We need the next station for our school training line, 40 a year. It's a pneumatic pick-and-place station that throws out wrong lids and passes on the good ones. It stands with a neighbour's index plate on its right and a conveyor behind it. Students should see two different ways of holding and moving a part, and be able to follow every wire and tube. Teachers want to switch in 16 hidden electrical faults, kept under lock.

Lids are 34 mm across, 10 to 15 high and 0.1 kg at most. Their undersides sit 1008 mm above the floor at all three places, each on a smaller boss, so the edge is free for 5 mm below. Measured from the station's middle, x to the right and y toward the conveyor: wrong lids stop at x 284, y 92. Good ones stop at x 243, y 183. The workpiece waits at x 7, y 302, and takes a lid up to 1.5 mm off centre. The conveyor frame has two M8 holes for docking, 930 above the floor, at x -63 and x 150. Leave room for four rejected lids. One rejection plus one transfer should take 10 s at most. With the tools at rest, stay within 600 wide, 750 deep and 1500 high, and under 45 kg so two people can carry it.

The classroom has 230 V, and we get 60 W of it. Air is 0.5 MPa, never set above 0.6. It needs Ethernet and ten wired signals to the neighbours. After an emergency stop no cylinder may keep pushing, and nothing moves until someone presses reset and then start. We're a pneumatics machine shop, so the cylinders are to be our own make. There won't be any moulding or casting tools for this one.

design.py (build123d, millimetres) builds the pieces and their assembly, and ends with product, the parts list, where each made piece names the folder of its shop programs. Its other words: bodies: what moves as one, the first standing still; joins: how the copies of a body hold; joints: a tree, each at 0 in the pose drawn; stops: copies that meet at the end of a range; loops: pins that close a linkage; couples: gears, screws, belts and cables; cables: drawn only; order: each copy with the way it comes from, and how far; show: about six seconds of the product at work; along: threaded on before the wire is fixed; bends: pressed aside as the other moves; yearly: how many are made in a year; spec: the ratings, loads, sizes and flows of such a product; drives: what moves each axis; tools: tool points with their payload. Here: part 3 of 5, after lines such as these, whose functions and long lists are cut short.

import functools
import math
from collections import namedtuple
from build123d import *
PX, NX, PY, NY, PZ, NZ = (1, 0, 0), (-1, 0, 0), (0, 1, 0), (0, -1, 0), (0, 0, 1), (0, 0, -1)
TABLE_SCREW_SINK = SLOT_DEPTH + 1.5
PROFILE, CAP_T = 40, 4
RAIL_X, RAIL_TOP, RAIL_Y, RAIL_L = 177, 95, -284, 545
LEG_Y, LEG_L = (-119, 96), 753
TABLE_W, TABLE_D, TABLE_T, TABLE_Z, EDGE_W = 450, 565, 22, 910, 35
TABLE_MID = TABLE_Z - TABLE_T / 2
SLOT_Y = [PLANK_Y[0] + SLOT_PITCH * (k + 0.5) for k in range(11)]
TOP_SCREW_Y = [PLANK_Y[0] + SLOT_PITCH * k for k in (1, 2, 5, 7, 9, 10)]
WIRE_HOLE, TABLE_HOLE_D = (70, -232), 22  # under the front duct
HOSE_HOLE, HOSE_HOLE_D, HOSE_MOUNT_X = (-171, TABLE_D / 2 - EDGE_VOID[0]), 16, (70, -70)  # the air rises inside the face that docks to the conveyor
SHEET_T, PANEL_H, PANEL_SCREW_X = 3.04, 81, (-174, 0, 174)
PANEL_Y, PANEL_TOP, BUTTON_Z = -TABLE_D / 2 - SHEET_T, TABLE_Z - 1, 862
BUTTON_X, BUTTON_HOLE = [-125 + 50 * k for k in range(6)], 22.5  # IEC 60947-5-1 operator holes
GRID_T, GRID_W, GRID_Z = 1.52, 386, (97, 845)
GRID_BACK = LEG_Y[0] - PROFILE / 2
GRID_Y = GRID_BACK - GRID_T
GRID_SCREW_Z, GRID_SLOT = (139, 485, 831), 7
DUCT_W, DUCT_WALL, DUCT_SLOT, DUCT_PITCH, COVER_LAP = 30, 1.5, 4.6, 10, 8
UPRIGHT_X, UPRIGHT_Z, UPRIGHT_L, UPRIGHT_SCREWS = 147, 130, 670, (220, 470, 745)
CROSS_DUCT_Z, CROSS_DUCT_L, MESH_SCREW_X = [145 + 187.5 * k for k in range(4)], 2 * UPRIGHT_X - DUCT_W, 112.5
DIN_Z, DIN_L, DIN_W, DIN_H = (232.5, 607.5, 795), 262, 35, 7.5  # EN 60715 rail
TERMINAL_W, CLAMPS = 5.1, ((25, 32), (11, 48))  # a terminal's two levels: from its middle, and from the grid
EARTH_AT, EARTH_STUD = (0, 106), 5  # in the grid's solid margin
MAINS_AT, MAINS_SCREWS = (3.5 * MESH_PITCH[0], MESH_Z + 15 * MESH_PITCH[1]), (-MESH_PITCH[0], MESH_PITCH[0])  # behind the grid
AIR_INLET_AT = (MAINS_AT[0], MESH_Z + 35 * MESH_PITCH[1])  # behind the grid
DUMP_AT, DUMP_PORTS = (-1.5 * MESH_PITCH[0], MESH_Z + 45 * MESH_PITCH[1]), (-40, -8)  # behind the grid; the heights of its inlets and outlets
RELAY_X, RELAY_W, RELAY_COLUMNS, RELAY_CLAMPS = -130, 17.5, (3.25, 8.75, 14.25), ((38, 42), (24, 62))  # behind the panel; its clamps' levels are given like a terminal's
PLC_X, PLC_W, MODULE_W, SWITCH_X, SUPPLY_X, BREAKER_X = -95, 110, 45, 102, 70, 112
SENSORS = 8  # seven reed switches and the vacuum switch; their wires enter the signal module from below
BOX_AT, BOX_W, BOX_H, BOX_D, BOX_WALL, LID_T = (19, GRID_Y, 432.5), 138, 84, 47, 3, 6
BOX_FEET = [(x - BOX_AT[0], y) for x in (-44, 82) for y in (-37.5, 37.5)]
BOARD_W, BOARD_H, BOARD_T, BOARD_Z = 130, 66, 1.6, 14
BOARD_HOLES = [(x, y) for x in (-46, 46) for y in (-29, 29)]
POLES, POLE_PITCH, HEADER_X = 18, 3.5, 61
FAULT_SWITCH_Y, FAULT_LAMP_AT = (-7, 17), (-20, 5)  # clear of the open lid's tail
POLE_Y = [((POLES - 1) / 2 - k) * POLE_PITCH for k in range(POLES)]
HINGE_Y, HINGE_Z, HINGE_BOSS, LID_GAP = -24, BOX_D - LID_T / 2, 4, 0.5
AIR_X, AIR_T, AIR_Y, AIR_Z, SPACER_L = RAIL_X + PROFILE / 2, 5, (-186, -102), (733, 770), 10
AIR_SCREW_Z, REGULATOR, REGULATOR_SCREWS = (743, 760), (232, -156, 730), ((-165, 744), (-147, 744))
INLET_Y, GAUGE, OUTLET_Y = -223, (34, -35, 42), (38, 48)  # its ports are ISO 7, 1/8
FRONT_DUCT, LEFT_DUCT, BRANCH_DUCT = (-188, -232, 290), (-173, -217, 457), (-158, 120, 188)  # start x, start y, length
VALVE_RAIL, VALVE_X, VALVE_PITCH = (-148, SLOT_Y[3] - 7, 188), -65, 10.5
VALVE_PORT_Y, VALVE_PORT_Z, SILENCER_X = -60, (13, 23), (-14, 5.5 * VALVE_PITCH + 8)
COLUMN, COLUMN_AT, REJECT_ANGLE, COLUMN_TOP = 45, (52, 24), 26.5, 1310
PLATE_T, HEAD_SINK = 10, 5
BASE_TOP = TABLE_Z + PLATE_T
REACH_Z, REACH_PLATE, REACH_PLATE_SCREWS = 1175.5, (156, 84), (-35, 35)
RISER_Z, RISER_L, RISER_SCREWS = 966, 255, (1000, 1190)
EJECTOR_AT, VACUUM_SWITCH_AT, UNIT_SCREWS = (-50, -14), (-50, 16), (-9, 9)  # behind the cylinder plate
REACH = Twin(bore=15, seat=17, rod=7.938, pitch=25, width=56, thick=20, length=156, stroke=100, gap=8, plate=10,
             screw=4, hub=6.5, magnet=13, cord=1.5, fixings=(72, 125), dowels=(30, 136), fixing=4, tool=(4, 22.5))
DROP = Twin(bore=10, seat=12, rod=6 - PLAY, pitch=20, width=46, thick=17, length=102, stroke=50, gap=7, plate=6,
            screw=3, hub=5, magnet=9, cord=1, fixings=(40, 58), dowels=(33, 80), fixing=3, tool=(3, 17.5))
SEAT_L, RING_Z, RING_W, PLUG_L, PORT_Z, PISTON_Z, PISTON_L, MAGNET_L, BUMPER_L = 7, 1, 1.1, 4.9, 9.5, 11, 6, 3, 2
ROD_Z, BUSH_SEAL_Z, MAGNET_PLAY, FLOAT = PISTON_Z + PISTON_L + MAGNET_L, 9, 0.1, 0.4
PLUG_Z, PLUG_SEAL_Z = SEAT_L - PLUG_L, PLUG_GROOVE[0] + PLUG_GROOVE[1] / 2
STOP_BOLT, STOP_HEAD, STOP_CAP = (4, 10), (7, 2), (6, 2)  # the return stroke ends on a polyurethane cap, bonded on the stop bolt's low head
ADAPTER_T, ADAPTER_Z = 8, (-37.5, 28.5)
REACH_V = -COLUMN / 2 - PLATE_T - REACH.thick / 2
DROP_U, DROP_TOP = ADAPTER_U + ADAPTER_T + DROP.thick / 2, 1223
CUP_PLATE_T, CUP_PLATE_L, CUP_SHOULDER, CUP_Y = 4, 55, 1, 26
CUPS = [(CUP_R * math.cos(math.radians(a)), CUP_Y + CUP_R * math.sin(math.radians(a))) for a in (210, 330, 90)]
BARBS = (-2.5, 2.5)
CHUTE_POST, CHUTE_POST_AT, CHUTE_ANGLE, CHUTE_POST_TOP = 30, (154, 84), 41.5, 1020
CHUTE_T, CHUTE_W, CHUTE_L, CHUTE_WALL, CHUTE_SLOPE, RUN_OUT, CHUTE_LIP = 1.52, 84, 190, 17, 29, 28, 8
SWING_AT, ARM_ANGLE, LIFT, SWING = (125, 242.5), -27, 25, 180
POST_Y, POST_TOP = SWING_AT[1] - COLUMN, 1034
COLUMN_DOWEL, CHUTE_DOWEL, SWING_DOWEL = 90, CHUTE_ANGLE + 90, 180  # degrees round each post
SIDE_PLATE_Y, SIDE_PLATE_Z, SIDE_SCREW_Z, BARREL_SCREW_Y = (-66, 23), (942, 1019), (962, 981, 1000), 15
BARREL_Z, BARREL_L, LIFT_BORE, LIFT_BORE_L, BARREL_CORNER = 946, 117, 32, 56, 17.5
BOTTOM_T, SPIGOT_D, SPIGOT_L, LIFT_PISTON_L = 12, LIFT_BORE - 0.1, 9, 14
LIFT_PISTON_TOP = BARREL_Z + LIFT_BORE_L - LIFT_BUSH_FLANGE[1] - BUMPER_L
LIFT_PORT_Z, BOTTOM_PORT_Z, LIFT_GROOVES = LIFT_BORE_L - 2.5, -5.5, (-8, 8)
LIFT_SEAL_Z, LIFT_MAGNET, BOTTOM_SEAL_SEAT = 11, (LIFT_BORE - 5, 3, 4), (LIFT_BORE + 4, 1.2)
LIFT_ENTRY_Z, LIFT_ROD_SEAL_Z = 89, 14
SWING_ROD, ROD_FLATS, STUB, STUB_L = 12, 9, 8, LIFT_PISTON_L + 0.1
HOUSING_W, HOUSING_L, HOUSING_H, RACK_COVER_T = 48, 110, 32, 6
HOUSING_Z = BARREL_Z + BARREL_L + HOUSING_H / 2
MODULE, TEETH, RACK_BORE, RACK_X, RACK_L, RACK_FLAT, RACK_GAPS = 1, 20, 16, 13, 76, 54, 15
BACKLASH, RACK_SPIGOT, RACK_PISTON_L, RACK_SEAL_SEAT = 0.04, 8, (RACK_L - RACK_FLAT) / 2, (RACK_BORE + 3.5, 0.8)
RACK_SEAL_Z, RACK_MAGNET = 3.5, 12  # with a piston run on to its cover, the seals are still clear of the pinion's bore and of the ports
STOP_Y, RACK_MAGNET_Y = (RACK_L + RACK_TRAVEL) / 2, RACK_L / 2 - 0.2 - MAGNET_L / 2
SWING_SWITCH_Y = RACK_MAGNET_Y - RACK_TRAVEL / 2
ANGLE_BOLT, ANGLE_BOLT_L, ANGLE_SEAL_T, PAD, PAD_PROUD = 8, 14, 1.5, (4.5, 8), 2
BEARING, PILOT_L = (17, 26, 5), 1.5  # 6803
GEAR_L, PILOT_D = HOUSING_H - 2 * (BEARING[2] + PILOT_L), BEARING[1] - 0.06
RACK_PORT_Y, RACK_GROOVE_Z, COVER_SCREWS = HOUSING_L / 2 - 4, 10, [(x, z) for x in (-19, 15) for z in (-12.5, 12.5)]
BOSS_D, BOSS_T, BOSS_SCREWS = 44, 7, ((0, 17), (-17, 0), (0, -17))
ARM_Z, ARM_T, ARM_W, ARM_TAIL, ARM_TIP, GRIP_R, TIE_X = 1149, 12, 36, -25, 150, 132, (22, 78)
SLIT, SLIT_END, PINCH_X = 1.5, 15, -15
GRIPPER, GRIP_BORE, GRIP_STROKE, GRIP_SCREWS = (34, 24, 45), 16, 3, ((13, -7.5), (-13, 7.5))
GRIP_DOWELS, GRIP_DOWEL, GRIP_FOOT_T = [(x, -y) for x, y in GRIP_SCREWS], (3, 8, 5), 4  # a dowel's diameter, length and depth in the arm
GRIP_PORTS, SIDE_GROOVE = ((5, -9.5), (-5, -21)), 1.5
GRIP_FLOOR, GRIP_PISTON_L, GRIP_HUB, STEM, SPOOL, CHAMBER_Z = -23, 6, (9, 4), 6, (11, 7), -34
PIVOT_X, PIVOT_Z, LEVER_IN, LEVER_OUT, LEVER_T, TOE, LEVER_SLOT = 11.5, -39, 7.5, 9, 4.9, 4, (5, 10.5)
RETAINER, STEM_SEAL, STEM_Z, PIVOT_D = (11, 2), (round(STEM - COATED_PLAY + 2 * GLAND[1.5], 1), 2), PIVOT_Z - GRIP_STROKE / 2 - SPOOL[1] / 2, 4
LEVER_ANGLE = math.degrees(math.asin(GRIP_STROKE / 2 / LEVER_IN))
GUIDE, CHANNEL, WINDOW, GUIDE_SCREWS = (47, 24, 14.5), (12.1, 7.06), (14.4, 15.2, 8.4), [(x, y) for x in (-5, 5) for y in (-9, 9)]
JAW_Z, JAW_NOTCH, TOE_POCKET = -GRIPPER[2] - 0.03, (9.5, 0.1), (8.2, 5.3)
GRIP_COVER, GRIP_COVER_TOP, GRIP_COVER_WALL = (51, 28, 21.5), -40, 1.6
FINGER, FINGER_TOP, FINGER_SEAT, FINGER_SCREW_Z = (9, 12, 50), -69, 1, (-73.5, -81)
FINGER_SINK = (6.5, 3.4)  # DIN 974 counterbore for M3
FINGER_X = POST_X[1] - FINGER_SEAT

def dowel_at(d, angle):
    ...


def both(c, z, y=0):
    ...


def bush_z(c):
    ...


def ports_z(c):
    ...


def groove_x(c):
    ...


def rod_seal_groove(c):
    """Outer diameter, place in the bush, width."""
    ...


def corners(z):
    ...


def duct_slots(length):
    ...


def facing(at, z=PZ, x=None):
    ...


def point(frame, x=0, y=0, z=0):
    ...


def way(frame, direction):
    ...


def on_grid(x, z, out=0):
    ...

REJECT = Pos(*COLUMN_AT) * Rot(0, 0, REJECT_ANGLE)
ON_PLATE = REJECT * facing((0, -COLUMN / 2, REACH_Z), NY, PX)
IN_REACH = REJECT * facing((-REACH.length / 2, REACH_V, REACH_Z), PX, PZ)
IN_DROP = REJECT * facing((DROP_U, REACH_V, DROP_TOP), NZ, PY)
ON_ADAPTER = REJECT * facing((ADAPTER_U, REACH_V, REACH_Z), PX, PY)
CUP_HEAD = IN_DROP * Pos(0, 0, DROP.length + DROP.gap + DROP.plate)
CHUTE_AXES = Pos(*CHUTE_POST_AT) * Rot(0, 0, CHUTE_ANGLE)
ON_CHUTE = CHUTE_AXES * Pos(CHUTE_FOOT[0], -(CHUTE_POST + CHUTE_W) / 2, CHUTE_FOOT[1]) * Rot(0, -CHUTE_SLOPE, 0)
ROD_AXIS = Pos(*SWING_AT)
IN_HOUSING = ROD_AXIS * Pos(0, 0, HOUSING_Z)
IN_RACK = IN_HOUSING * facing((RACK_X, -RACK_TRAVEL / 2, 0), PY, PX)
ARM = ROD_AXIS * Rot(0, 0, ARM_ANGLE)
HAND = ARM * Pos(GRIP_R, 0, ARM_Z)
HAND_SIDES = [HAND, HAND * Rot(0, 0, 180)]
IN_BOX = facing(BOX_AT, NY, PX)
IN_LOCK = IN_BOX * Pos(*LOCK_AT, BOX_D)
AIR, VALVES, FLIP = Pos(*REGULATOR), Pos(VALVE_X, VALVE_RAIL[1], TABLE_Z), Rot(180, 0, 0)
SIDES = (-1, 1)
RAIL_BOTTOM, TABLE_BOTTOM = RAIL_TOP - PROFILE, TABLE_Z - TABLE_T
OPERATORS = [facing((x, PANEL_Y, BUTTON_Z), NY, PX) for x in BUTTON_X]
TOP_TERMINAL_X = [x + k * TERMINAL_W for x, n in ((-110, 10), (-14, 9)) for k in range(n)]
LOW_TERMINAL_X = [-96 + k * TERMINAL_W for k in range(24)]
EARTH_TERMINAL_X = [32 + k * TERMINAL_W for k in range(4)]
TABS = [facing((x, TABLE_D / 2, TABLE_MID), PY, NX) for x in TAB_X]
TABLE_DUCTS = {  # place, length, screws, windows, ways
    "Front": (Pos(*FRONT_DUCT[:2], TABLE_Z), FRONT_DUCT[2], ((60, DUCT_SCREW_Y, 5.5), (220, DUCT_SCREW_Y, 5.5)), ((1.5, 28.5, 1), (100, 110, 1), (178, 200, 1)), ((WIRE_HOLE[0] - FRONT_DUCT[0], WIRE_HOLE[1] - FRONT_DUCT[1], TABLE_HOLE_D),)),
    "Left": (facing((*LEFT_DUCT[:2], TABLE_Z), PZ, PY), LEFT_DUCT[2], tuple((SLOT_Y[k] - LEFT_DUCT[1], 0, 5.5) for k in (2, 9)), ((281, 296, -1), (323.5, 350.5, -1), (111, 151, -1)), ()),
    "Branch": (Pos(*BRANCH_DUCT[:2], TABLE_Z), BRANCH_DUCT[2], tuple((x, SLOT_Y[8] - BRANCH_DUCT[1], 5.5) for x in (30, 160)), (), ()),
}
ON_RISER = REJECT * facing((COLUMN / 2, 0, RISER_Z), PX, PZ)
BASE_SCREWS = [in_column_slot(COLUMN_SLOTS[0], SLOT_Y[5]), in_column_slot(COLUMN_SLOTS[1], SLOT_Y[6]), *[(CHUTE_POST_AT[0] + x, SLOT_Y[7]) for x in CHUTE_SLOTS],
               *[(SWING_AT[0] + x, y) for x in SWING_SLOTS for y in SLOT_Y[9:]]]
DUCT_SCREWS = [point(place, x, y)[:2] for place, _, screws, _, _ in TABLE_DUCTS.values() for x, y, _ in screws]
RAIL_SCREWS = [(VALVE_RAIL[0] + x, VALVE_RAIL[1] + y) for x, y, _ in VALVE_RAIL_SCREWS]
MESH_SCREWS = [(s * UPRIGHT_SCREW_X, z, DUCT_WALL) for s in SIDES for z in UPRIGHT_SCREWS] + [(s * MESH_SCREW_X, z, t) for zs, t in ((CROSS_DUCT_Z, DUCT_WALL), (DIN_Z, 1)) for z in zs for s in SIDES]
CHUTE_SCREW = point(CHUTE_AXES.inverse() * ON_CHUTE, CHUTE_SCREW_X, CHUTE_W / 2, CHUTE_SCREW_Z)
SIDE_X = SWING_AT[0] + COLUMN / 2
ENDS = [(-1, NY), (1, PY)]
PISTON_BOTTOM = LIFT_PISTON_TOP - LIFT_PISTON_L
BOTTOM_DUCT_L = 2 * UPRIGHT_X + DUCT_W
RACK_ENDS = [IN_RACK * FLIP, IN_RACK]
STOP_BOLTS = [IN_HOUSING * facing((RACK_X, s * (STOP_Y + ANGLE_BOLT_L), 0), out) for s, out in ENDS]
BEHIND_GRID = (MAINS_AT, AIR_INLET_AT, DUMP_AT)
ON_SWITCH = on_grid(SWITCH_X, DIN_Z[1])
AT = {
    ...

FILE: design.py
    "Table screw": [facing((s * RAIL_X, y, TABLE_BOTTOM - PROFILE + TABLE_SCREW_SINK), NZ) for s in SIDES for y in TOP_SCREW_Y],
    "Table nut": [facing((s * RAIL_X, y, TABLE_BOTTOM), NZ, PX) for s in SIDES for y in TOP_SCREW_Y] + [facing((x, y, TABLE_Z), PZ, NX) for x, y in BASE_SCREWS],
    "Duct nut": [Pos(x, y, TABLE_Z) for x, y in DUCT_SCREWS + RAIL_SCREWS],
    "Edge nut": [facing((x, -TABLE_D / 2, TABLE_MID), NY, PX) for x in PANEL_SCREW_X] + TABS,
    "Leg nut": [facing((s * RAIL_X, GRID_BACK, z), NY, PZ) for s in SIDES for z in GRID_SCREW_Z] + [facing((AIR_X, LEG_Y[0], z), PX, PZ) for z in AIR_SCREW_Z],
    "Link tab": TABS,
    "Tab screw": [at * Pos(0, 0, SHEET_T) for at in TABS],
    "Button panel": [facing((0, -TABLE_D / 2, BUTTON_Z), NY, PX)],
    "Panel screw": [facing((x, PANEL_Y, TABLE_MID), NY) for x in PANEL_SCREW_X],
    "Stop collar": OPERATORS[:1], "Stop bezel": OPERATORS[:1], "Stop mushroom": OPERATORS[:1],
    "Legend plate": OPERATORS[1:], "Contact block": [OPERATORS[k] for k in (1, 2, 4)], "Stop contact block": OPERATORS[:1], "Break contact block": OPERATORS[3:4], "Twin contact block": OPERATORS[5:],
    "Selector bezel": [OPERATORS[1], OPERATORS[4]], "Selector knob": [OPERATORS[1] * Rot(0, 0, -45), OPERATORS[4] * Rot(0, 0, 45)],
    "Start bezel": [OPERATORS[2]], "Start cap": [OPERATORS[2]], "Halt bezel": [OPERATORS[3]], "Halt cap": [OPERATORS[3]], "Reset bezel": [OPERATORS[5]], "Reset cap": [OPERATORS[5]],
    "Grid": [on_grid(0, 0, -GRID_T)],
    "Grid screw": [on_grid(s * RAIL_X, z) for s in SIDES for z in GRID_SCREW_Z],
    **{f"{name} upright {what}": [facing((s * UPRIGHT_X, GRID_Y, UPRIGHT_Z), NY, PZ)] for name, s in zip(("Left", "Right"), SIDES) for what in ("duct", "cover")},
    **{f"Cross {what}": [on_grid(-CROSS_DUCT_L / 2, z) for z in CROSS_DUCT_Z[1:]] for what in ("duct", "cover")},
    **{f"Low {what}": [on_grid(-BOTTOM_DUCT_L / 2, CROSS_DUCT_Z[0])] for what in ("duct", "cover")},
    "Device rail": [on_grid(-DIN_L / 2, z) for z in DIN_Z],
    "Clip nut": [on_grid(x, z, -GRID_T) for x, z, _ in MESH_SCREWS],
    "Clip screw": [on_grid(x, z, t) for x, z, t in MESH_SCREWS],
    "Controller": [on_grid(PLC_X, DIN_Z[1])], "Signal module": [on_grid(PLC_X + PLC_W + 0.5, DIN_Z[1])], "Network switch": [ON_SWITCH],
    "Switch plug": [ON_SWITCH], "Network plug": [ON_SWITCH * Pos(13, y, 80) for y in (-22, -7)], "Relay": [on_grid(RELAY_X, DIN_Z[2])],
    "Power supply": [on_grid(SUPPLY_X, DIN_Z[0])], "Breaker": [on_grid(BREAKER_X, DIN_Z[0])],
    "Supply terminal": [on_grid(SUPPLY_X + 20, DIN_Z[0] + z) * Rot(0, 0, a) for z, a in ((24, 0), (-40, 180))],
    "Terminal": [on_grid(x, DIN_Z[0]) for x in LOW_TERMINAL_X] + [on_grid(x, DIN_Z[2]) for x in TOP_TERMINAL_X],
    "Earth terminal": [on_grid(x, DIN_Z[0]) for x in EARTH_TERMINAL_X],
    "Fault case": [IN_BOX], "Fault lid": [IN_BOX], "Fault board": [IN_BOX * Pos(0, 0, BOARD_Z)],
    "Fault terminal": [IN_BOX * Rot(0, 0, a) * Pos(HEADER_X, 0, BOARD_Z + BOARD_T) for a in (180, 0)],
    "Fault switch": [IN_BOX * Pos(0, y, BOARD_Z + BOARD_T) for y in FAULT_SWITCH_Y], "Fault lamp": [IN_BOX * Pos(*FAULT_LAMP_AT, BOARD_Z + BOARD_T)],
    "Case insert": [IN_BOX * Pos(x, y) * FLIP for x, y in BOX_FEET] + [IN_BOX * Pos(x, y, BOARD_Z + BOARD_T) * FLIP for x, y in BOARD_HOLES],
    "Board screw": [IN_BOX * Pos(x, y, BOARD_Z) * FLIP for x, y in BOARD_HOLES],
    "Case washer": [IN_BOX * Pos(x, y, -GRID_T) * FLIP for x, y in BOX_FEET] + [on_grid(*at) * Pos(x, 0) for at in BEHIND_GRID for x in MAINS_SCREWS],
    "Case screw": [IN_BOX * Pos(x, y, -GRID_T - 1) * FLIP for x, y in BOX_FEET] + [on_grid(*at) * Pos(x, 0, 1) for at in BEHIND_GRID for x in MAINS_SCREWS],
    "Earth stud": [on_grid(*EARTH_AT, -GRID_T)], "Earth lug": [on_grid(*EARTH_AT)], "Earth nut": [on_grid(*EARTH_AT, 1)], "Dump valve": [on_grid(*DUMP_AT, -GRID_T)],
    "Hose bush": [Pos(*HOSE_HOLE, TABLE_BOTTOM)], "Hose mount": [Pos(x, SLOT_Y[-1], TABLE_BOTTOM) * FLIP for x in HOSE_MOUNT_X],
    "Mains inlet": [on_grid(*MAINS_AT, -GRID_T)], "Air coupling": [on_grid(*AIR_INLET_AT, -GRID_T)], "Table bush": [Pos(*WIRE_HOLE, TABLE_BOTTOM)],
    "Hinge screw": [IN_BOX * facing((s * BOX_W / 2, HINGE_Y, HINGE_Z), (s, 0, 0)) for s in SIDES],
    "Lock barrel": [IN_LOCK], "Lock plug": [IN_LOCK], "Lock cam": [IN_LOCK], "Lock nut": [IN_LOCK * Pos(0, 0, -LID_T) * FLIP], "Cam screw": [IN_LOCK * Pos(0, 0, -LID_T - 5.1) * FLIP],
    "Air bracket": [facing((AIR_X, 0, 0), PX, PY)],
    "Air bracket screw": [facing((AIR_X + AIR_T, LEG_Y[0], z), PX) for z in AIR_SCREW_Z],
    "Air spacer": [facing((AIR_X + AIR_T, y, z), PX) for y, z in REGULATOR_SCREWS],
    "Regulator screw": [facing((AIR_X, y, z), NX) for y, z in REGULATOR_SCREWS],
    **{name: [AIR] for name in ("Regulator", "Regulator knob", "Filter bowl", "Filter element", "Drain cock", "Gauge case", "Gauge dial", "Inlet elbow", "Shut off valve", "Shut off knob", "Inlet fitting", "Outlet elbow")},
    **{f"{name} {what}": [row[0]] for name, row in TABLE_DUCTS.items() for what in ("duct", "cover")},
    "Duct screw": [Pos(x, y, TABLE_Z + DUCT_WALL) for x, y in DUCT_SCREWS] + [Pos(x, y, TABLE_Z + 1) for x, y in RAIL_SCREWS],
    "Valve rail": [Pos(*VALVE_RAIL[:2], TABLE_Z)], "Manifold": [VALVES], "Valve plug": [VALVES],
    "Valve": [VALVES * Pos(k * VALVE_PITCH, 0) for k in range(6)],
    "Silencer": [VALVES * facing((x, -52, 47), NY) for x in SILENCER_X], "Blanking plug": [VALVES * facing((2 * VALVE_PITCH, VALVE_PORT_Y, VALVE_PORT_Z[1]), NY)],
    "Base washer": [Pos(x, y, BASE_TOP) for x, y in BASE_SCREWS],
    "Base screw": [Pos(x, y, BASE_TOP + 1.6) for x, y in BASE_SCREWS],
    "Column base": [REJECT * Pos(0, 0, TABLE_Z)], "Column": [REJECT * Pos(0, 0, BASE_TOP)],
    "Swing base": [Pos(SWING_AT[0], POST_Y, TABLE_Z)], "Swing post": [Pos(SWING_AT[0], POST_Y, BASE_TOP)],
    "Post screw": [facing((x, y, TABLE_Z + HEAD_SINK), NZ) for x, y in (COLUMN_AT, (SWING_AT[0], POST_Y))],
    "Post dowel": [REJECT * Pos(*dowel_at(8, COLUMN_DOWEL), TABLE_Z), Pos(SWING_AT[0], POST_Y) * Pos(*dowel_at(8, SWING_DOWEL), TABLE_Z)],
    "Chute dowel": [Pos(*CHUTE_POST_AT) * Pos(*dowel_at(6, CHUTE_DOWEL), TABLE_Z)],
    "Post cap": [REJECT * Pos(0, 0, COLUMN_TOP - CAP_T), Pos(SWING_AT[0], POST_Y, POST_TOP - CAP_T)],
    "Chute base": [Pos(*CHUTE_POST_AT, TABLE_Z)], "Chute post": [CHUTE_AXES * Pos(0, 0, BASE_TOP)], "Chute": [ON_CHUTE],
    "Chute post screw": [facing((*CHUTE_POST_AT, TABLE_Z + HEAD_SINK), NZ)], "Chute post cap": [CHUTE_AXES * Pos(0, 0, CHUTE_POST_TOP - CAP_T)],
    "Chute nut": [CHUTE_AXES * facing(CHUTE_SCREW, NY, PZ)], "Chute screw": [CHUTE_AXES * facing(CHUTE_SCREW, NY) * Pos(0, 0, CHUTE_T)],
    "Column nut": [ON_PLATE * Pos(0, y) * Rot(0, 0, 90) for y in REACH_PLATE_SCREWS] + [ON_RISER * Pos(z - RISER_Z, 0) for z in RISER_SCREWS],
    "Riser duct": [ON_RISER], "Riser cover": [ON_RISER], "Riser screw": [ON_RISER * Pos(z - RISER_Z, 0, DUCT_WALL) for z in RISER_SCREWS],
    "Reach plate": [ON_PLATE], "Reach plate screw": [ON_PLATE * Pos(0, y, PLATE_T) for y in REACH_PLATE_SCREWS],
    "Reach dowel": [ON_PLATE * Pos(z - REACH.length / 2, 0) for z in REACH.dowels], "Adapter dowel": [ON_ADAPTER * Pos(0, DROP_TOP - z - REACH_Z, 1) for z in DROP.dowels],
    "Ejector": [ON_PLATE * Pos(*EJECTOR_AT) * FLIP], "Vacuum switch": [ON_PLATE * Pos(*VACUUM_SWITCH_AT) * FLIP],
    "Unit screw": [ON_PLATE * Pos(x + s, y, -14) * FLIP for x, y in (EJECTOR_AT, VACUUM_SWITCH_AT) for s in UNIT_SCREWS],
    "Adapter": [ON_ADAPTER], "Adapter screw": [ON_ADAPTER * Pos(0, s * REACH.tool[1], ADAPTER_T - 4.5) for s in SIDES],
    "Cup plate": [CUP_HEAD], "Cup plate screw": [CUP_HEAD * Pos(s * DROP.tool[1], 0, CUP_PLATE_T) for s in SIDES],
    "Cup stem": [CUP_HEAD * Pos(x, y) for x, y in CUPS], "Cup": [CUP_HEAD * Pos(x, y) for x, y in CUPS],
    "Cup nut": [CUP_HEAD * Pos(x, y, z) for z in (CUP_PLATE_T, -CUP_SHOULDER - 3) for x, y in CUPS],
    "Single barb": [CUP_HEAD * Pos(*CUPS[0])], "Twin barb": [CUP_HEAD * Pos(x, y) for x, y in CUPS[1:]],
    "Post nut": [facing((SIDE_X, POST_Y, z), PX, PZ) for z in SIDE_SCREW_Z],
    "Side plate": [facing((SIDE_X, SWING_AT[1], 0), PX, PY)],
    "Side plate screw": [facing((SIDE_X + PLATE_T - 5.3, POST_Y, z), PX) for z in SIDE_SCREW_Z],
    "Barrel screw": [facing((SIDE_X + PLATE_T, SWING_AT[1] + BARREL_SCREW_Y, z), PX) for z in SIDE_SCREW_Z],
    "Lift barrel": [ROD_AXIS * Pos(0, 0, BARREL_Z)], "Bottom cover": [ROD_AXIS * Pos(0, 0, BARREL_Z)], "Bottom seal": [ROD_AXIS * Pos(0, 0, BARREL_Z + BOTTOM_SEAL_SEAT[1] / 2)],
    "Bottom screw": [ROD_AXIS * facing(at, NZ) for at in corners(BARREL_Z - BOTTOM_T)],
    "Lift bush": [ROD_AXIS * Pos(0, 0, LIFT_PISTON_TOP + BUMPER_L)], "Lift rod seal": [ROD_AXIS * Pos(0, 0, LIFT_PISTON_TOP + BUMPER_L + LIFT_ROD_SEAL_Z)],
    "Upper lift bumper": [ARM * Pos(0, 0, LIFT_PISTON_TOP)], "Lower lift bumper": [ARM * Pos(0, 0, PISTON_BOTTOM - BUMPER_L)],
    "Lift piston": [ARM * Pos(0, 0, PISTON_BOTTOM)], "Lift magnet": [ARM * Pos(0, 0, PISTON_BOTTOM + LIFT_MAGNET[1])],
    "Lift piston seal": [ARM * Pos(0, 0, PISTON_BOTTOM + LIFT_SEAL_Z)], "Swivel seal": [ARM * Pos(0, 0, PISTON_BOTTOM + LIFT_SEAL_Z)],
    "Swivel washer": [ARM * Pos(0, 0, LIFT_PISTON_TOP - STUB_L) * FLIP], "Swivel screw": [ARM * Pos(0, 0, LIFT_PISTON_TOP - STUB_L - 1.2) * FLIP],
    "Swing rod": [ARM * Pos(0, 0, LIFT_PISTON_TOP)],
    "Lift switch": [ROD_AXIS * facing((-COLUMN / 2, y, PISTON_BOTTOM + 5 - down), PZ, PY) for y, down in zip(LIFT_GROOVES, (0, LIFT))],
    "Lift throttle": [ROD_AXIS * facing((-COLUMN / 2, 0, BARREL_Z + BOTTOM_PORT_Z), NX, NY), ROD_AXIS * facing((0, COLUMN / 2, BARREL_Z + LIFT_PORT_Z), PY, PX)],
    "Rack housing": [IN_HOUSING], "Rack": [IN_RACK],
    **{name: [end * Pos(0, 0, z) for end in RACK_ENDS] for name, z in (("Rack piston", RACK_FLAT / 2), ("Rack piston seal", RACK_FLAT / 2 + RACK_SEAL_Z), ("Rack magnet", RACK_MAGNET_Y - MAGNET_L / 2))},
    "Rack cover": [IN_HOUSING * facing((0, s * HOUSING_L / 2, 0), out, PX) for s, out in ENDS],
    "Rack cover seal": [IN_HOUSING * facing((RACK_X, s * (HOUSING_L - RACK_SEAL_SEAT[1]) / 2, 0), out) for s, out in ENDS],
    "Rack cover screw": [IN_HOUSING * facing((x, s * (HOUSING_L / 2 + RACK_COVER_T), z), out) for s, out in ENDS for x, z in COVER_SCREWS],
    "Angle screw": STOP_BOLTS, "Squeezed angle pad": STOP_BOLTS[:1], "Angle pad": STOP_BOLTS[1:],
    **{name: [IN_HOUSING * facing((RACK_X, s * (HOUSING_L / 2 + RACK_COVER_T + t), 0), out, PX) for s, out in ENDS] for name, t in (("Angle seal", 0), ("Angle nut", ANGLE_SEAL_T))},
    "Swing switch": [IN_HOUSING * facing((HOUSING_W / 2, s * SWING_SWITCH_Y, s * RACK_GROOVE_Z), PY, PZ) for s in SIDES],
    "Swing throttle": [IN_HOUSING * facing((-HOUSING_W / 2, s * RACK_PORT_Y, 0), NX, NZ) for s in SIDES],

    "Pinion": [ARM * Pos(0, 0, HOUSING_Z)],
    **{name: [IN_HOUSING * Pos(0, 0, z) for z in (-GEAR_L / 2 - BEARING[2], GEAR_L / 2)] for name in ("Bearing inner ring", "Bearing outer ring")},
    "Bearing cap": [IN_HOUSING * Pos(0, 0, HOUSING_H / 2)], "Bearing cap screw": [IN_HOUSING * Pos(x, y, HOUSING_H / 2 + BOSS_T - 4.2) for x, y in BOSS_SCREWS],
    "Arm": [ARM * Pos(0, 0, ARM_Z)], "Tie mount": [ARM * Pos(x, 0, ARM_Z + ARM_T) for x in TIE_X], "Pinch screw": [ARM * facing((PINCH_X, 6 - ARM_W / 2, ARM_Z + ARM_T / 2), NY)],
    "Gripper dowel": [HAND * Pos(x, y, GRIP_DOWEL[2] - GRIP_DOWEL[1]) for x, y in GRIP_DOWELS],
    "Gripper body": [HAND], "Gripper screw": [HAND * Pos(x, y, ARM_T - 4.5) for x, y in GRIP_SCREWS],
    "Gripper plug": [HAND * Pos(0, 0, -PLUG_Z) * FLIP], "Gripper plug seal": [HAND * Pos(0, 0, -PLUG_Z - PLUG_SEAL_Z)], "Gripper ring": [HAND * Pos(0, 0, -PLUG_Z)],
    "Gripper piston": [HAND * Pos(0, 0, GRIP_FLOOR + GRIP_HUB[1] + GRIP_PISTON_L) * FLIP], "Gripper piston seal": [HAND * Pos(0, 0, GRIP_FLOOR + GRIP_HUB[1] + GRIP_PISTON_L / 2)],
    "Stem screw": [HAND * Pos(0, 0, GRIP_FLOOR + GRIP_HUB[1] + GRIP_PISTON_L)], "Stem": [HAND * Pos(0, 0, STEM_Z)],
    "Seal retainer": [HAND * Pos(0, 0, GRIP_FLOOR - RETAINER[1])], "Stem seal": [HAND * Pos(0, 0, GRIP_FLOOR - RETAINER[1] - STEM_SEAL[1] / 2)],
    "Lever": [side * facing((PIVOT_X, 0, PIVOT_Z), NY, PX) * Rot(0, 0, LEVER_ANGLE) for side in HAND_SIDES],
    "Lever pin": [side * facing((PIVOT_X, -GRIPPER[1] / 2, PIVOT_Z), PY) for side in HAND_SIDES],
    "Jaw guide": [HAND * Pos(0, 0, -GRIPPER[2])], "Guide screw": [HAND * Pos(x, y, -GRIPPER[2] - GUIDE[2]) * FLIP for x, y in GUIDE_SCREWS],
    "Jaw cover": [HAND], "Jaw cover screw": [HAND * Pos(0, 0, GRIP_COVER_TOP - GRIP_COVER[2]) * FLIP],
    "Jaw": [side * Pos(0, 0, JAW_Z) for side in HAND_SIDES], "Finger": HAND_SIDES,
    "Finger screw": [side * facing((FINGER_X + FINGER[0] - FINGER_SINK[1], 0, z), PX) for side in HAND_SIDES for z in FINGER_SCREW_Z],
    "Gripper elbow": [HAND * facing((GRIPPER[0] / 2, y, z), PX, PZ) for y, z in GRIP_PORTS],
}


def twin_places(name, c, frame, tubes, switches):
    def pair(z, turn=Location()):
        return [frame * Pos(*at) * turn for at in both(c, z)]
    front, seal = c.length + c.gap, rod_seal_groove(c)
    rows = {
        "body": [frame], "end plate": [frame * Pos(0, 0, front)], "rod": pair(ROD_Z), "rod screw": pair(front + c.plate - 0.6 * c.screw - 0.2),
        "piston": pair(PISTON_Z), "piston seal": pair(PISTON_Z + PISTON_L / 2), "piston screw": pair(PISTON_Z, FLIP), "magnet": pair(PISTON_Z + PISTON_L), "bumper": pair(ROD_Z),
        "bush": pair(bush_z(c)), "bush seal": pair(bush_z(c) + BUSH_SEAL_Z), "rod seal": pair(bush_z(c) + seal[1] + seal[2] / 2),
        "plug": pair(PLUG_Z), "plug seal": pair(PLUG_Z + PLUG_SEAL_Z), "ring": pair(PLUG_Z - 1) + pair(c.length - PLUG_Z),
        "stop bolt": [frame * Pos(0, 0, front - STOP_CAP[1] - STOP_HEAD[1]) * Rot(0, 0, 90)], "stop cap": [frame * Pos(0, 0, front - STOP_CAP[1])],
        "stop nut": [frame * Pos(0, 0, c.length) * Rot(0, 0, 90)],
        "port plug": [frame * facing((-c.width / 2, 0, z), NX) for z in ports_z(c)],
        "throttle": [frame * facing((c.width / 2, 0, z), PX, tube) for z, tube in zip(ports_z(c), tubes)],
        "switch": [frame * Pos(side * groove_x(c), c.thick / 2, PISTON_Z + PISTON_L + MAGNET_L / 2 + z) for side, z in switches],
        "screw": [frame * facing((0, c.thick / 2 - c.fixing - 0.5, z), PY) for z in c.fixings],
    }
    return {f"{name} {what}": places for what, places in rows.items()}


AT.update(twin_places("Reach", REACH, IN_REACH, (PZ, NZ), ((1, 0), (1, REACH.stroke))))
AT.update(twin_places("Drop", DROP, IN_DROP, (NZ, (0, 1, -1)), ((-1, 0),)))


def placed(name, shape):
    return [at * shape for at in AT[name]]


def every(*names):
    """The copies of each piece; a name with a number is that one copy."""
    return [copy for name in names for copy in ([f"{name}-{k + 1}" for k in range(len(AT[name]))] if name in AT else [name])]


def some(name, first, last):
    return every(name)[first - 1:last]


# ---------------------------------------------------------------- tubes and wires
def bends(d, points, body="frame"):
    """A run through corner points, each corner rounded to three diameters or more."""
    p, out = [Vector(*v) for v in points], []
    p = [v for k, v in enumerate(p) if not k or (v - p[k - 1]).length > 0.01]
    heads = [(b - a).normalized() for a, b in zip(p, p[1:])]
    need = [0] + [3.3 * d * math.tan(math.radians(u.get_angle(v)) / 2) for u, v in zip(heads, heads[1:])] + [0]
    for k, head in enumerate(heads):
        room = (p[k + 1] - p[k]).length
        share = min(1, room / max(need[k] + need[k + 1], 1e-6))
        a, b = p[k] + head * need[k] * share, p[k + 1] - head * need[k + 1] * share
        out += [[body, [round(c, 2) for c in v], [round(c, 3) for c in head]] for v in ([a, b] if (b - a).length > 0.5 else [a])]
    return out


def at(body, frame, xyz, direction):
    return [[body, point(frame, *xyz), way(frame, direction)]]


def in_frame(frame, *points):
    return [point(frame, *p) for p in points]


def cable(d, finish, *runs):
    return {"d": d, "finish": finish, "through": [p for run in runs for p in run]}


def socket(name, k, lead=14):
    """The straight piece of tube that ends in a speed controller."""
    return in_frame(AT[name][k], (18 + lead, 0, 7), (12, 0, 7))


def nearest(x, start, length):
    return min((start + s for s in duct_slots(length)), key=lambda s: abs(s - x))


def lane(k):
    """Sideways and up, in the ducts on the table."""
    return (k % 4 - 1.5) * 4.4, TABLE_Z + 8 + 4.6 * (k // 4)


BRANCH_END = BRANCH_DUCT[0] + BRANCH_DUCT[2]


def through_table_ducts(k, start):
    s, z = lane(k)
    return [(start, FRONT_DUCT[1] + s, z), (LEFT_DUCT[0] + s, FRONT_DUCT[1] + s, z), (LEFT_DUCT[0] + s, BRANCH_DUCT[1] - s, z), (BRANCH_END + 4, BRANCH_DUCT[1] - s, z)]


def from_valve(k):
    """Tube k leaves valve k // 2."""
    x, z = VALVE_X + k // 2 * VALVE_PITCH, TABLE_Z + VALVE_PORT_Z[k % 2]
    slot, y = nearest(x - 2, FRONT_DUCT[0], FRONT_DUCT[2]), VALVE_RAIL[1] + VALVE_PORT_Y
    return [(x, y + 5, z), (x, y - 14, z), (slot, y - 36, z), (slot, FRONT_DUCT[1] + min(lane(k)[0], 2.2), z)] + through_table_ducts(k, slot - 36)


def up_riser(k):
    u, v = COLUMN / 2 + 7 + 4.4 * (k // 3), (k % 3 - 1) * 5
    return in_frame(REJECT, (u, v + 50, BASE_TOP + 14), (u, v, BASE_TOP + 20), (u, v, RISER_Z + RISER_L + 4))


def to_swing_unit(k):
    """Along the table between the chute and the post, and up beside the side plate."""
    s, t = (k % 2) * 4.2, (k // 2 % 2) * 4.2
    return [(70, 126 + s, TABLE_Z + 4 + t), (188 + s, 126 + s, TABLE_Z + 9 + t), (189 + s, 150, BASE_TOP + 4 + t), (189 + s, 182, BASE_TOP + 4 + t), (166 + s, 205 + t, 942), (162 + s, 207 + t, 1020)]


def behind_swing_unit(k):
    """Along the table to the side of the unit that faces away."""
    return [(58 - 4.2 * (k % 3), 132, TABLE_Z + 6 + 4 * (k % 2)), (62 - 4.2 * (k % 3), 190, TABLE_Z + 5 + 4 * (k % 2))]


def arch(k):
    """From the top of the riser to the drop cylinder; the reach stroke flattens it."""
    u, v = ((0, 0), (0, 4), (2.2, 2), (-2.2, 2), (0, 2))[k]
    return (at("frame", REJECT, (28 + u, 2 + v, 1270), PZ) + at("reach", REJECT, (76, -10 + v, 1323 - u), (1, -0.3, 0))
            + at("reach", REJECT, (130 - u, -22 + v, 1278), NZ) + at("reach", REJECT, (127 - u, -20 + v, 1256), NZ))


def down_to_terminal(k, x, level):
    """From the front duct through the table and the right upright to a terminal's lower side."""
    a = k * 2 * math.pi / 9
    dx, dy, y = 6.5 * math.cos(a), 6.5 * math.sin(a), GRID_Y - 14 - 3.2 * k
    slot, low = nearest(x, -CROSS_DUCT_L / 2, CROSS_DUCT_L), CROSS_DUCT_Z[0] - 4 + 3 * (k % 3)
    return [(WIRE_HOLE[0] + dx, WIRE_HOLE[1] + dy, lane(k + 12)[1]), (WIRE_HOLE[0] + dx, WIRE_HOLE[1] + dy, 862 + dy), (UPRIGHT_X + dx, y, 850 + dy), (UPRIGHT_X + dx, y, low), (slot, y, low), (slot, y, low + 28), *entry(x, DIN_Z[0], -1, level)[::-1]]


def entry(x, rail, side, level=0):
    """Out of a terminal's upper or lower clamp, and away from the rail."""
    x, z, y = x + TERMINAL_W / 2, rail + CLAMPS[level][0] * side, GRID_Y - CLAMPS[level][1]
    return [(x, y + 4, z), (x, y - 8, z), (x, y - 8, rail + 42 * side)]


def switch_lead(k, *start, tail):
    """A sensor's twin lead, back along the tubes' way to the two levels of its terminal: signal and 24 V."""
    def core(level):
        points = [*tail, *through_table_ducts(k + 12, WIRE_HOLE[0] - 30)[::-1], *down_to_terminal(k, LOW_TERMINAL_X[k + 2], level)]
        return [[body, [round(c + 0.8 * level - 0.4, 2) for c in p], head] for run in (*start, bends(2.6, points)) for body, p, head in run]
    return [cable(1.4, "light grey plastic", core(level)) for level in (0, 1)]


def dump_port(outlet, k):
    """The straight piece of hose that ends in the dump valve."""
    return in_frame(AT["Dump valve"][0], *[(x, DUMP_PORTS[outlet], -12 - 14 * k) for x in (33, 62)])


def feed_hose(k):
    y = REGULATOR[1] + OUTLET_Y[k]
    return cable(6, TUBE, bends(6, [(REGULATOR[0], y, 680), (REGULATOR[0], y, 600), (214, -92 + 3 * k, 565), (152, -86 + 7 * k, 564), (128, -92 + 9 * k, 640), *dump_port(0, k)[::-1]]))


def supply_hose(k):
    """Under the table through both mounts, up through its rear edge, and along the left duct."""
    s, under = 6.2 * k - 3.1, TABLE_BOTTOM - 5.2
    x, lane_x, y, z = VALVE_X + SILENCER_X[k], HOSE_HOLE[0] + s, SLOT_Y[-1] + s, 937 - 7 * k
    rise = [(148 - 6 * k, v + 6 * k, w - 3 * k) for v, w in ((-50, 753), (24, 770), (55, 798), (78, 836))]
    return cable(6, TUBE, bends(6, [*dump_port(1, k), (70, -104 + 8 * k, 722), *rise, (138 - 6 * k, 102, 866), (120 + s, y, under), (-95, y, under), (-135 + s, HOSE_HOLE[1] - 10 + s, 850), (lane_x, HOSE_HOLE[1], 850),
                                    (lane_x, HOSE_HOLE[1], z), (lane_x, FRONT_DUCT[1] - 3, z), (x - 30, FRONT_DUCT[1] - 3, z), (x, FRONT_DUCT[1] - 3, 928), (x, -190, 926), (x, -155, 926)]))


def cup_loop(a, b, rise):
    """From barb to barb; it bellies out, to keep its radius."""
    ahead, r = (Vector(*b) - Vector(*a)).normalized(), 12.5
    mid, level = (Vector(*a) + Vector(*b)) / 2, -rise + r
    stops = [((*a, -15), NZ), ((*a, -18), NZ), (mid - ahead * r + (0, 0, level), NZ), (mid + (0, 0, -rise), ahead), (mid + ahead * r + (0, 0, level), PZ), ((*b, -18), PZ), ((*b, -15), PZ)]
    return cable(4, TUBE, *[at("drop", CUP_HEAD, xyz, heading) for xyz, heading in stops])


def on_barb(cup, k):
    return CUPS[cup][0], CUPS[cup][1] + BARBS[k]


def along_arm(k):
    """Through both ties; the first tube has a bow between them."""
    y, z = 4.4 * k - 2.2, ARM_Z + ARM_T + 3.5
    first, second = [[(x + s, y, z) for s in (-8, 8)] for x in TIE_X]
    return in_frame(ARM, *first, (sum(TIE_X) / 2, y - 6 * (1 - k), z), *second, (128, y, z + 12))


def back(run):
    return [[body, p, [-c for c in head]] for body, p, head in run[::-1]]


TUBE, BLUE = "black plastic", "#1f3fa0 plastic"
TOP = RISER_Z + RISER_L
EJECTOR_Z, SENSOR_Z = REACH_Z + EJECTOR_AT[1], REACH_Z + VACUUM_SWITCH_AT[1]
tubes = [
    # reach
    cable(4, TUBE, bends(4, from_valve(0) + up_riser(0) + in_frame(REJECT, (30, -6, TOP + 17), (26, -36, TOP + 17), (4, -42, TOP + 14), (-24, REACH_V, TOP - 10.5)) + socket("Reach throttle", 0))),
    cable(4, TUBE, bends(4, from_valve(1) + up_riser(3) + in_frame(REJECT, (34, -6, TOP + 18), (30, -42, TOP + 18), (0, -48, TOP + 12), (0, -46, TOP - 10.5)) + socket("Reach throttle", 1, 4))),
    # drop
    cable(4, TUBE, bends(4, from_valve(2) + up_riser(1)), arch(0)[:-1], bends(4, socket("Drop throttle", 0, 6), "reach")),
    cable(4, TUBE, bends(4, from_valve(3) + up_riser(2)), arch(1), bends(4, in_frame(REJECT, (130, -14, 1220), (132, -13, 1180)) + socket("Drop throttle", 1, 6), "reach")),
    # the spiral wrap round the arch
    cable(9, TUBE, at("frame", REJECT, (31, 2, TOP + 12), PZ), arch(4), at("reach", REJECT, (128, -17, 1225), NZ)),
    # valve to ejector, ejector to vacuum switch, ejector to the cups, and from cup to cup
    cable(4, TUBE, bends(4, from_valve(4) + up_riser(5) + in_frame(REJECT, (34, 6, TOP + 16), (30, 36, TOP + 16), (10, 34, TOP - 25), (-80, 30, EJECTOR_Z), (-82, -15, EJECTOR_Z), (-65, -15, EJECTOR_Z)))),
    cable(4, TUBE, bends(4, in_frame(REJECT, (-50, -9, EJECTOR_Z), (-50, 10, EJECTOR_Z), (-50, 10, SENSOR_Z), (-50, -9, SENSOR_Z)))),
    cable(4, TUBE, bends(4, in_frame(REJECT, (-50, -15, EJECTOR_Z - 7), (-50, -15, EJECTOR_Z - 30), (-40, 32, EJECTOR_Z - 30), (29, 30, EJECTOR_Z - 10), (29, 18, TOP + 20))), arch(2),
          at("reach", REJECT, (128, -24, 1198), NZ), at("reach", REJECT, (148, -22, 1177), (1, 0, -0.2)), at("drop", REJECT, (176, -22, 1159), NZ), at("drop", REJECT, (156, -25, 1143), (-1, -0.2, 0)),
          at("drop", CUP_HEAD, (*on_barb(1, 1), -19), PZ), at("drop", CUP_HEAD, (*on_barb(1, 1), -15), PZ)),
    cup_loop(on_barb(1, 0), on_barb(2, 0), 56), cup_loop(on_barb(2, 1), CUPS[0], 49),
    # lift: the port that the coil opens feeds the top of the piston; the one that is live without it feeds the underside, so home is up
    cable(4, TUBE, bends(4, from_valve(6) + to_swing_unit(1) + [(167, 215, 1046), (165, 272, 1056), (158, 272, 1030), (158, 272, BARREL_Z + LIFT_PORT_Z)] + socket("Lift throttle", 1, 1))),
    cable(4, TUBE, bends(4, from_valve(7) + [(46, 128, TABLE_Z + 12), (48, 165, BARREL_Z + BOTTOM_PORT_Z)] + socket("Lift throttle", 0))),
    # swing; the rear tube leans out over the table's edge only above the conveyor
    cable(4, TUBE, bends(4, from_valve(8) + behind_swing_unit(0) + [(94, SWING_AT[1] - RACK_PORT_Y, 945)] + socket("Swing throttle", 0))),
    cable(4, TUBE, bends(4, from_valve(9) + behind_swing_unit(1) + [(66, 260, 930), (84, 266, 995)] + socket("Swing throttle", 1, 24))),
    # grip: a loop between the post and the arm's tail allows for swing and lift
    *[cable(4, TUBE, bends(4, from_valve(10 + k) + to_swing_unit(2 + k) + [(160 + 4 * k, 198 + 3 * k, 1075), (158 + 4 * k, 170, 1108)]),
            at("frame", Location(), (126, 170 - 4 * k, 1134), (-0.6, 0.3, 1)), at("arm", ARM, (-17, 4 * k - 20, ARM_Z + ARM_T + 4), (0.6, 0.8, 0.1)),
            bends(4, along_arm(k) + in_frame(AT["Gripper elbow"][1 - k], (33 + 11.5 * (1 - k), 0, 7), (6, 0, 8)), "arm")) for k in (0, 1)],
    # supply: from the coupling to the shut-off valve, from the regulator to the dump valve, and from there to both ends of the manifold
    cable(6, TUBE, *[at("frame", Location(), *stop) for stop in (((REGULATOR[0], INLET_Y, 655), NZ), ((REGULATOR[0], INLET_Y, 644), NZ), ((232, -168, 570), (0, 1, -0.8)), ((222, -109, 544), (-0.7, 0.7, 0)), ((195, -92, 551), (-1, 0.1, 0.2)), ((140, -85, 556), NX),
                                                           ((AIR_INLET_AT[0] + 15, GRID_BACK + 26, AIR_INLET_AT[1]), NY), ((AIR_INLET_AT[0] + 15, GRID_BACK + 15, AIR_INLET_AT[1]), NY))]),
    *map(feed_hose, (0, 1)), *map(supply_hose, (0, 1)),
]
GROOVE_Z, GROOVE_V = REACH_Z + groove_x(REACH), REACH_V - REACH.thick / 2
leads = [
    *switch_lead(0, tail=in_frame(REJECT, (-48, GROOVE_V, GROOVE_Z), (-42, GROOVE_V - 3, GROOVE_Z), (-16, GROOVE_V - 5, GROOVE_Z + 6), (0, -46, TOP + 18), (34, -38, TOP + 22), (38, -6, TOP + 22)) + up_riser(6)[::-1]),
    *switch_lead(1, tail=in_frame(REJECT, (29, GROOVE_V, GROOVE_Z), (23, GROOVE_V - 3, GROOVE_Z), (-10, GROOVE_V - 6, GROOVE_Z + 8), (-2, -49, TOP + 20), (36, -40, TOP + 24), (38, 0, TOP + 24)) + up_riser(7)[::-1]),
    *switch_lead(2, bends(2.6, in_frame(IN_DROP, (-groove_x(DROP), DROP.thick / 2 - 1.7, 6), (-groove_x(DROP), DROP.thick / 2 - 1.7, -10)), "reach"), back(arch(3)), tail=up_riser(4)[::-1]),
    *switch_lead(3, tail=in_frame(REJECT, (-50, -15, SENSOR_Z + 7), (-50, -15, TOP - 8), (-32, 30, TOP - 14), (38, 30, TOP - 4), (38, 22, TOP + 14), (38, 5, TOP + 14)) + up_riser(8)[::-1]),
    *[core for k in (0, 1) for core in switch_lead(4 + k, tail=in_frame(AT["Lift switch"][k], (0, -1.7, 12), (0, -1.7, 26), (0, 12, 40), (0, 26, 20)) + [(72, 225, TABLE_Z + 6)] + behind_swing_unit(2 + k)[::-1])],
    *[core for k in (0, 1) for core in switch_lead(6 + k, tail=in_frame(AT["Swing switch"][k], (0, -1.7, -12), (0, -1.7, -20), (0, 14, -28)) + [(167 + 3 * k, 204, 1040)] + to_swing_unit(k + 1)[::-1])],
    cable(8, "#ece6dc plastic", bends(8, [*in_frame(VALVES, (-63, -24, 84), (-63, -24, 118), (-95, 18, 104), (-80, 34, 20)), (LEFT_DUCT[0], -112, 930), (LEFT_DUCT[0] + 2, FRONT_DUCT[1] + 2, 936), (WIRE_HOLE[0], WIRE_HOLE[1], 938),
                                           (*WIRE_HOLE, 852), (UPRIGHT_X, -176, 846), (UPRIGHT_X, -176, CROSS_DUCT_Z[0] + 3), (20, -176, CROSS_DUCT_Z[0])])),
]


def cross_slot(x):
    return nearest(x, -CROSS_DUCT_L / 2, CROSS_DUCT_L)


def wire(*points):
    """0.5 mm2, for 24 V."""
    return cable(2, BLUE, bends(2, points))


def mains_wire(colour, *points):
    """A sheathed single core of 1.5 mm2, or an earth wire of 2.5 mm2."""
    return cable(3.5, colour, bends(3.5, points))


def plc_clamp(x, side):
    """Out of the controller's upper or lower terminal well."""
    z = DIN_Z[1] + 5.5
    return [(x, GRID_Y - 56, z + 34 * side), (x, GRID_Y - 56, z + 54 * side)]


def plc_to_fault_box(k):
    """The sensors go to the signal module's inputs; the valves hang on the controller's outputs."""
    x, y, z = PLC_X + (PLC_W + 9 + 4 * k if k < SENSORS else 14 + 5 * k), GRID_Y - 18 - 3 * (k % 6), BOX_AT[2] + POLE_Y[k]
    slot, level, side = cross_slot(x), CROSS_DUCT_Z[2] - 4 + 4 * (k // 6), -UPRIGHT_X - 4 + 4 * (k // 6)
    height, pole = nearest(z, UPRIGHT_Z, UPRIGHT_L), GRID_Y - BOARD_Z - BOARD_T - 5
    return wire(*plc_clamp(x, -1), (slot, y, level + 26), (slot, y, level), (side, y, level), (side, y, height), (-122, y, height), (-80, pole, z), (BOX_AT[0] - HEADER_X - 14, pole, z))


def fault_box_to_terminal(k):
    x, y, z = LOW_TERMINAL_X[(k + 2) % POLES], GRID_Y - 18 - 3 * (k % 6), BOX_AT[2] + POLE_Y[k]
    slot, level, side = cross_slot(x + 2), CROSS_DUCT_Z[1] - 4 + 4 * (k // 6), UPRIGHT_X - 4 + 4 * (k // 6)
    height, pole = nearest(z, UPRIGHT_Z, UPRIGHT_L), GRID_Y - BOARD_Z - BOARD_T - 5
    return wire((BOX_AT[0] + HEADER_X + 14, pole, z), (104, pole, z), (126, y, height), (side, y, height), (side, y, level), (slot, y, level), (slot, y, level - 26), *entry(x, DIN_Z[0], 1)[::-1])


def panel_to_plc(k):
    x, to = TOP_TERMINAL_X[k], PLC_X + 14 + 5 * k + 16 * (k > 17)
    slot, y, z = cross_slot((x + to) / 2), GRID_Y - 40 + 3 * (k % 2), CROSS_DUCT_Z[3]
    return wire(*entry(x, DIN_Z[2], -1), (slot, y, z + 22), (slot, y, z - 22), *plc_clamp(to, 1)[::-1])


def top_clamp(k, side, level=0):
    return entry(TOP_TERMINAL_X[k], DIN_Z[2], side, level)


def low_clamp(k, side, level=0):
    return entry(LOW_TERMINAL_X[k], DIN_Z[0], side, level)


def relay_clamp(column, side, level=0):
    """Above, columns 0 and 1 take the stop's two channels, one on each level; column 2 has the reset input and, on level 1, the contact's outlet. Below are 0 V, the contact's inlet and 24 V."""
    x, (up, out) = RELAY_X + RELAY_COLUMNS[column], RELAY_CLAMPS[level]
    y, z = GRID_Y - out, DIN_Z[2] + up * side
    return [(x, y + 4, z), (x, y - 8, z), (x, y - 8, DIN_Z[2] + 48 * side)]


def contact(operator, pole, second=False):
    """Out of the back of a contact block."""
    x, y, z = BUTTON_X[operator] + 10 * pole - 5, PANEL_Y + SHEET_T + 40, BUTTON_Z - 12 + 18 * second
    return [(x, y - 1, z), (x, y + 12 + 4 * second, z)]


def operator_wire(start, clamp):
    x, y, _ = clamp[-1]
    return wire(*start, (x, y - 4, BUTTON_Z - 10), *clamp[::-1])


def link(first, second, stand_off=12):
    """A short loop between two clamps."""
    (a, *_), (b, *_) = first, second
    out = min(a[1], b[1]) - stand_off
    return wire(a, (a[0], out, a[2]), (b[0], out, b[2]), b)


def through_ducts(start, first, end, last, upright, out):
    """From a clamp into one cross duct, along an upright (a side, or 0 within one duct) and out of another cross duct; out: how far from the grid."""
    y, (a, b) = GRID_Y - out, [CROSS_DUCT_Z[k] for k in (first, last)]
    mouths = [(cross_slot(x), y, z + math.copysign(27, height - z)) for (x, _, height), z in ((start[-1], a), (end[-1], b))]
    riser = [(upright * UPRIGHT_X, y, z) for z in (a, b) if upright]
    return [*start, mouths[0], (mouths[0][0], y, a), *riser, (mouths[1][0], y, b), mouths[1], *end[::-1]]


def valve_core(k):
    """A core of the valve cable, from where its sheath ends."""
    x, y = LOW_TERMINAL_X[10 + k], GRID_Y - 30 - 3 * (k % 4)
    slot = cross_slot(x - 3)
    return wire((max(20, slot + 12), -176, CROSS_DUCT_Z[0]), (slot, y, CROSS_DUCT_Z[0] - 2), (slot, y, CROSS_DUCT_Z[0] + 24), *entry(x, DIN_Z[0], -1)[::-1])


def supply_clamp(x, side):
    return [(SUPPLY_X + x, GRID_Y - 94, DIN_Z[0] + (33 if side > 0 else -49)), (SUPPLY_X + x, GRID_Y - 94, DIN_Z[0] + (52 if side > 0 else -66))]


def breaker_clamp(pole, side):
    return [(BREAKER_X + 5 + 8 * pole, GRID_Y - 38, DIN_Z[0] + z * side) for z in (42, 48)]


def from_nose(at, x):
    """Out of a nose that stands through the mesh."""
    return [(at[0] + x, GRID_Y - out, at[1]) for out in (2, 14)]


def from_inlet(k, end, out):
    """Straight up into the duct above, and down again to a clamp."""
    (start, (x, y, z)), top = from_nose(MAINS_AT, 7.5 * k - 7.5), CROSS_DUCT_Z[1] + 7
    slot, to = cross_slot(x + k - 1), cross_slot(end[-1][0])
    return [start, (slot, y, z), (slot, y, top), (to, GRID_Y - out, top), (to, GRID_Y - out, top - 34), *end[::-1]]


def earth_clamp(k, side):
    (x, y, z), *_ = entry(EARTH_TERMINAL_X[k], DIN_Z[0], side)
    return [(x, y, z), (x, y - 16, z), (x, y - 16, z + 20 * side)]


def low_voltage(k, end, duct=3):
    """From the supply's pole k, up the right upright and along a cross duct to a device."""
    return wire(*through_ducts(supply_clamp(10 + 10 * k, -1), 0, end, duct, 1, 38 + 2.5 * k))


def switch_clamp(k):
    return [(SWITCH_X + 9 + 8 * k, GRID_Y - 68, DIN_Z[1] - z) for z in (44, 54)]


EARTH, MAINS = "green and yellow plastic", ("brown plastic", "light blue plastic")
EARTH_LUG = [(EARTH_AT[0] + x, GRID_Y - out, EARTH_AT[1]) for x, out in ((14, 3), (26, 3))]
# top terminals: 24 V on the inner level; on the outer one, by their numbers
ENABLE, START, HALT, SWITCHED, READY, COIL_ZERO, DUMP_ZERO, MODE, RESET = 0, 1, 2, 3, 4, 5, 6, 10, 11
OUTPUT_COMMON, DUMP_OUTPUT = plc_clamp(PLC_X + 14 + 5 * (POLES - 2), -1), plc_clamp(PLC_X + 44, -1)
wires = [
    # sixteen signals and 0 V pass the fault box; its lamp hangs on the outputs' common, which has no other feed than the relay
    *map(plc_to_fault_box, range(POLES)), *[fault_box_to_terminal(k) for k in range(POLES) if k != POLES - 2], *map(valve_core, range(12)),
    *[panel_to_plc(k) for k in range(len(TOP_TERMINAL_X)) if k not in (ENABLE, SWITCHED, COIL_ZERO, DUMP_ZERO)],
    # live and neutral, in the ducts: inlet, breaker, supply
    *[mains_wire(colour, *from_inlet(k + 1, breaker_clamp(k, 1), 38)) for k, colour in enumerate(MAINS)],
    *[mains_wire(colour, *through_ducts(breaker_clamp(k, -1), 0, supply_clamp(10 + 10 * k, 1), 1, 1, 44 + 3.6 * k)) for k, colour in enumerate(MAINS)],
    # earth, one wire to a clamp: from the inlet through an earth terminal to the grid's stud; the supply takes another terminal, and their rail joins them
    mains_wire(EARTH, *from_inlet(0, earth_clamp(1, 1), 44)),
    mains_wire(EARTH, *through_ducts(supply_clamp(30, 1), 1, earth_clamp(3, 1), 1, 0, 40)),
    mains_wire(EARTH, *EARTH_LUG, (35, GRID_Y - 14, EARTH_AT[1] + 8), (35, GRID_Y - 14, CROSS_DUCT_Z[0] - 8), (35, GRID_Y - 44, CROSS_DUCT_Z[0] + 8), *earth_clamp(1, -1)[::-1]),
    # 24 V and 0 V to the first two terminals, the controller, its module and the network switch; links join both levels of these two, and take 24 V on to the sensors and 0 V to the valves' commons
    *[wire(*supply_clamp(10 + 10 * k, -1), (50, GRID_Y - 66, DIN_Z[0] - 64), (LOW_TERMINAL_X[k] + 12, GRID_Y - 50, DIN_Z[0] - 58), *low_clamp(k, -1)[::-1]) for k in (0, 1)],
    *[low_voltage(k, *end) for k in (0, 1) for end in ((plc_clamp(PLC_X + 8 + 3 * k, 1),), (plc_clamp(PLC_X + PLC_W + 28 + 5 * k, 1),), (switch_clamp(k), 2))],
    *[link(low_clamp(k, -1), low_clamp(k, -1, 1)) for k in (0, 1)], *[link(low_clamp(a, 1, 1), low_clamp(b, 1, 1)) for a, b in ((0, 2), *zip(range(2, 9), range(3, 10)))],
    link(low_clamp(1, 1, 1), low_clamp(18, 1)), *[link(low_clamp(k, 1), low_clamp(k + 1, 1)) for k in range(18, 21)],
    # 24 V and 0 V up to the top terminals, and on by links
    wire(*through_ducts(low_clamp(0, 1), 1, top_clamp(ENABLE, -1, 1), 3, -1, 40)), wire(*through_ducts(low_clamp(21, 1), 1, top_clamp(COIL_ZERO, -1), 3, -1, 42.5)),
    *[link(top_clamp(a, -1, 1), top_clamp(b, -1, 1)) for a, b in ((ENABLE, START), (START, HALT), (HALT, MODE), (MODE, RESET))], link(top_clamp(COIL_ZERO, 1), top_clamp(DUMP_ZERO, 1)),
    # start, halt, auto/manual and reset: 24 V in, signal out
    *[operator_wire(contact(operator, pole), top_clamp(k, 1, 1 - pole)) for operator, k in ((2, START), (3, HALT), (4, MODE), (5, RESET)) for pole in (0, 1)],
    # 24 V through the power selector to the safety relay and its contact, and 0 V to the relay
    operator_wire(contact(1, 0), top_clamp(ENABLE, 1, 1)), operator_wire(contact(1, 1), top_clamp(ENABLE, 1)),
    link(top_clamp(ENABLE, -1), relay_clamp(2, -1)), link(relay_clamp(2, -1), relay_clamp(1, -1)), link(relay_clamp(0, -1), top_clamp(COIL_ZERO, -1), 25),
    # emergency stop: each of its two contacts closes a channel; reset's second contact leads from the first channel to the relay's reset input
    *[operator_wire(contact(0, pole, row), relay_clamp(pole, 1, 1 - row)) for row in (0, 1) for pole in (0, 1)],
    wire(*contact(0, 1), *contact(5, 0, True)[::-1]), operator_wire(contact(5, 1, True), relay_clamp(2, 1)),
    # switched 24 V: to the outputs' common and to the controller's ready input; the dump valve hangs on an output
    link(relay_clamp(2, 1, 1), top_clamp(SWITCHED, 1)), link(top_clamp(SWITCHED, 1), top_clamp(READY, 1)),
    wire(*through_ducts(top_clamp(SWITCHED, -1), 3, OUTPUT_COMMON, 2, -1, 45)),
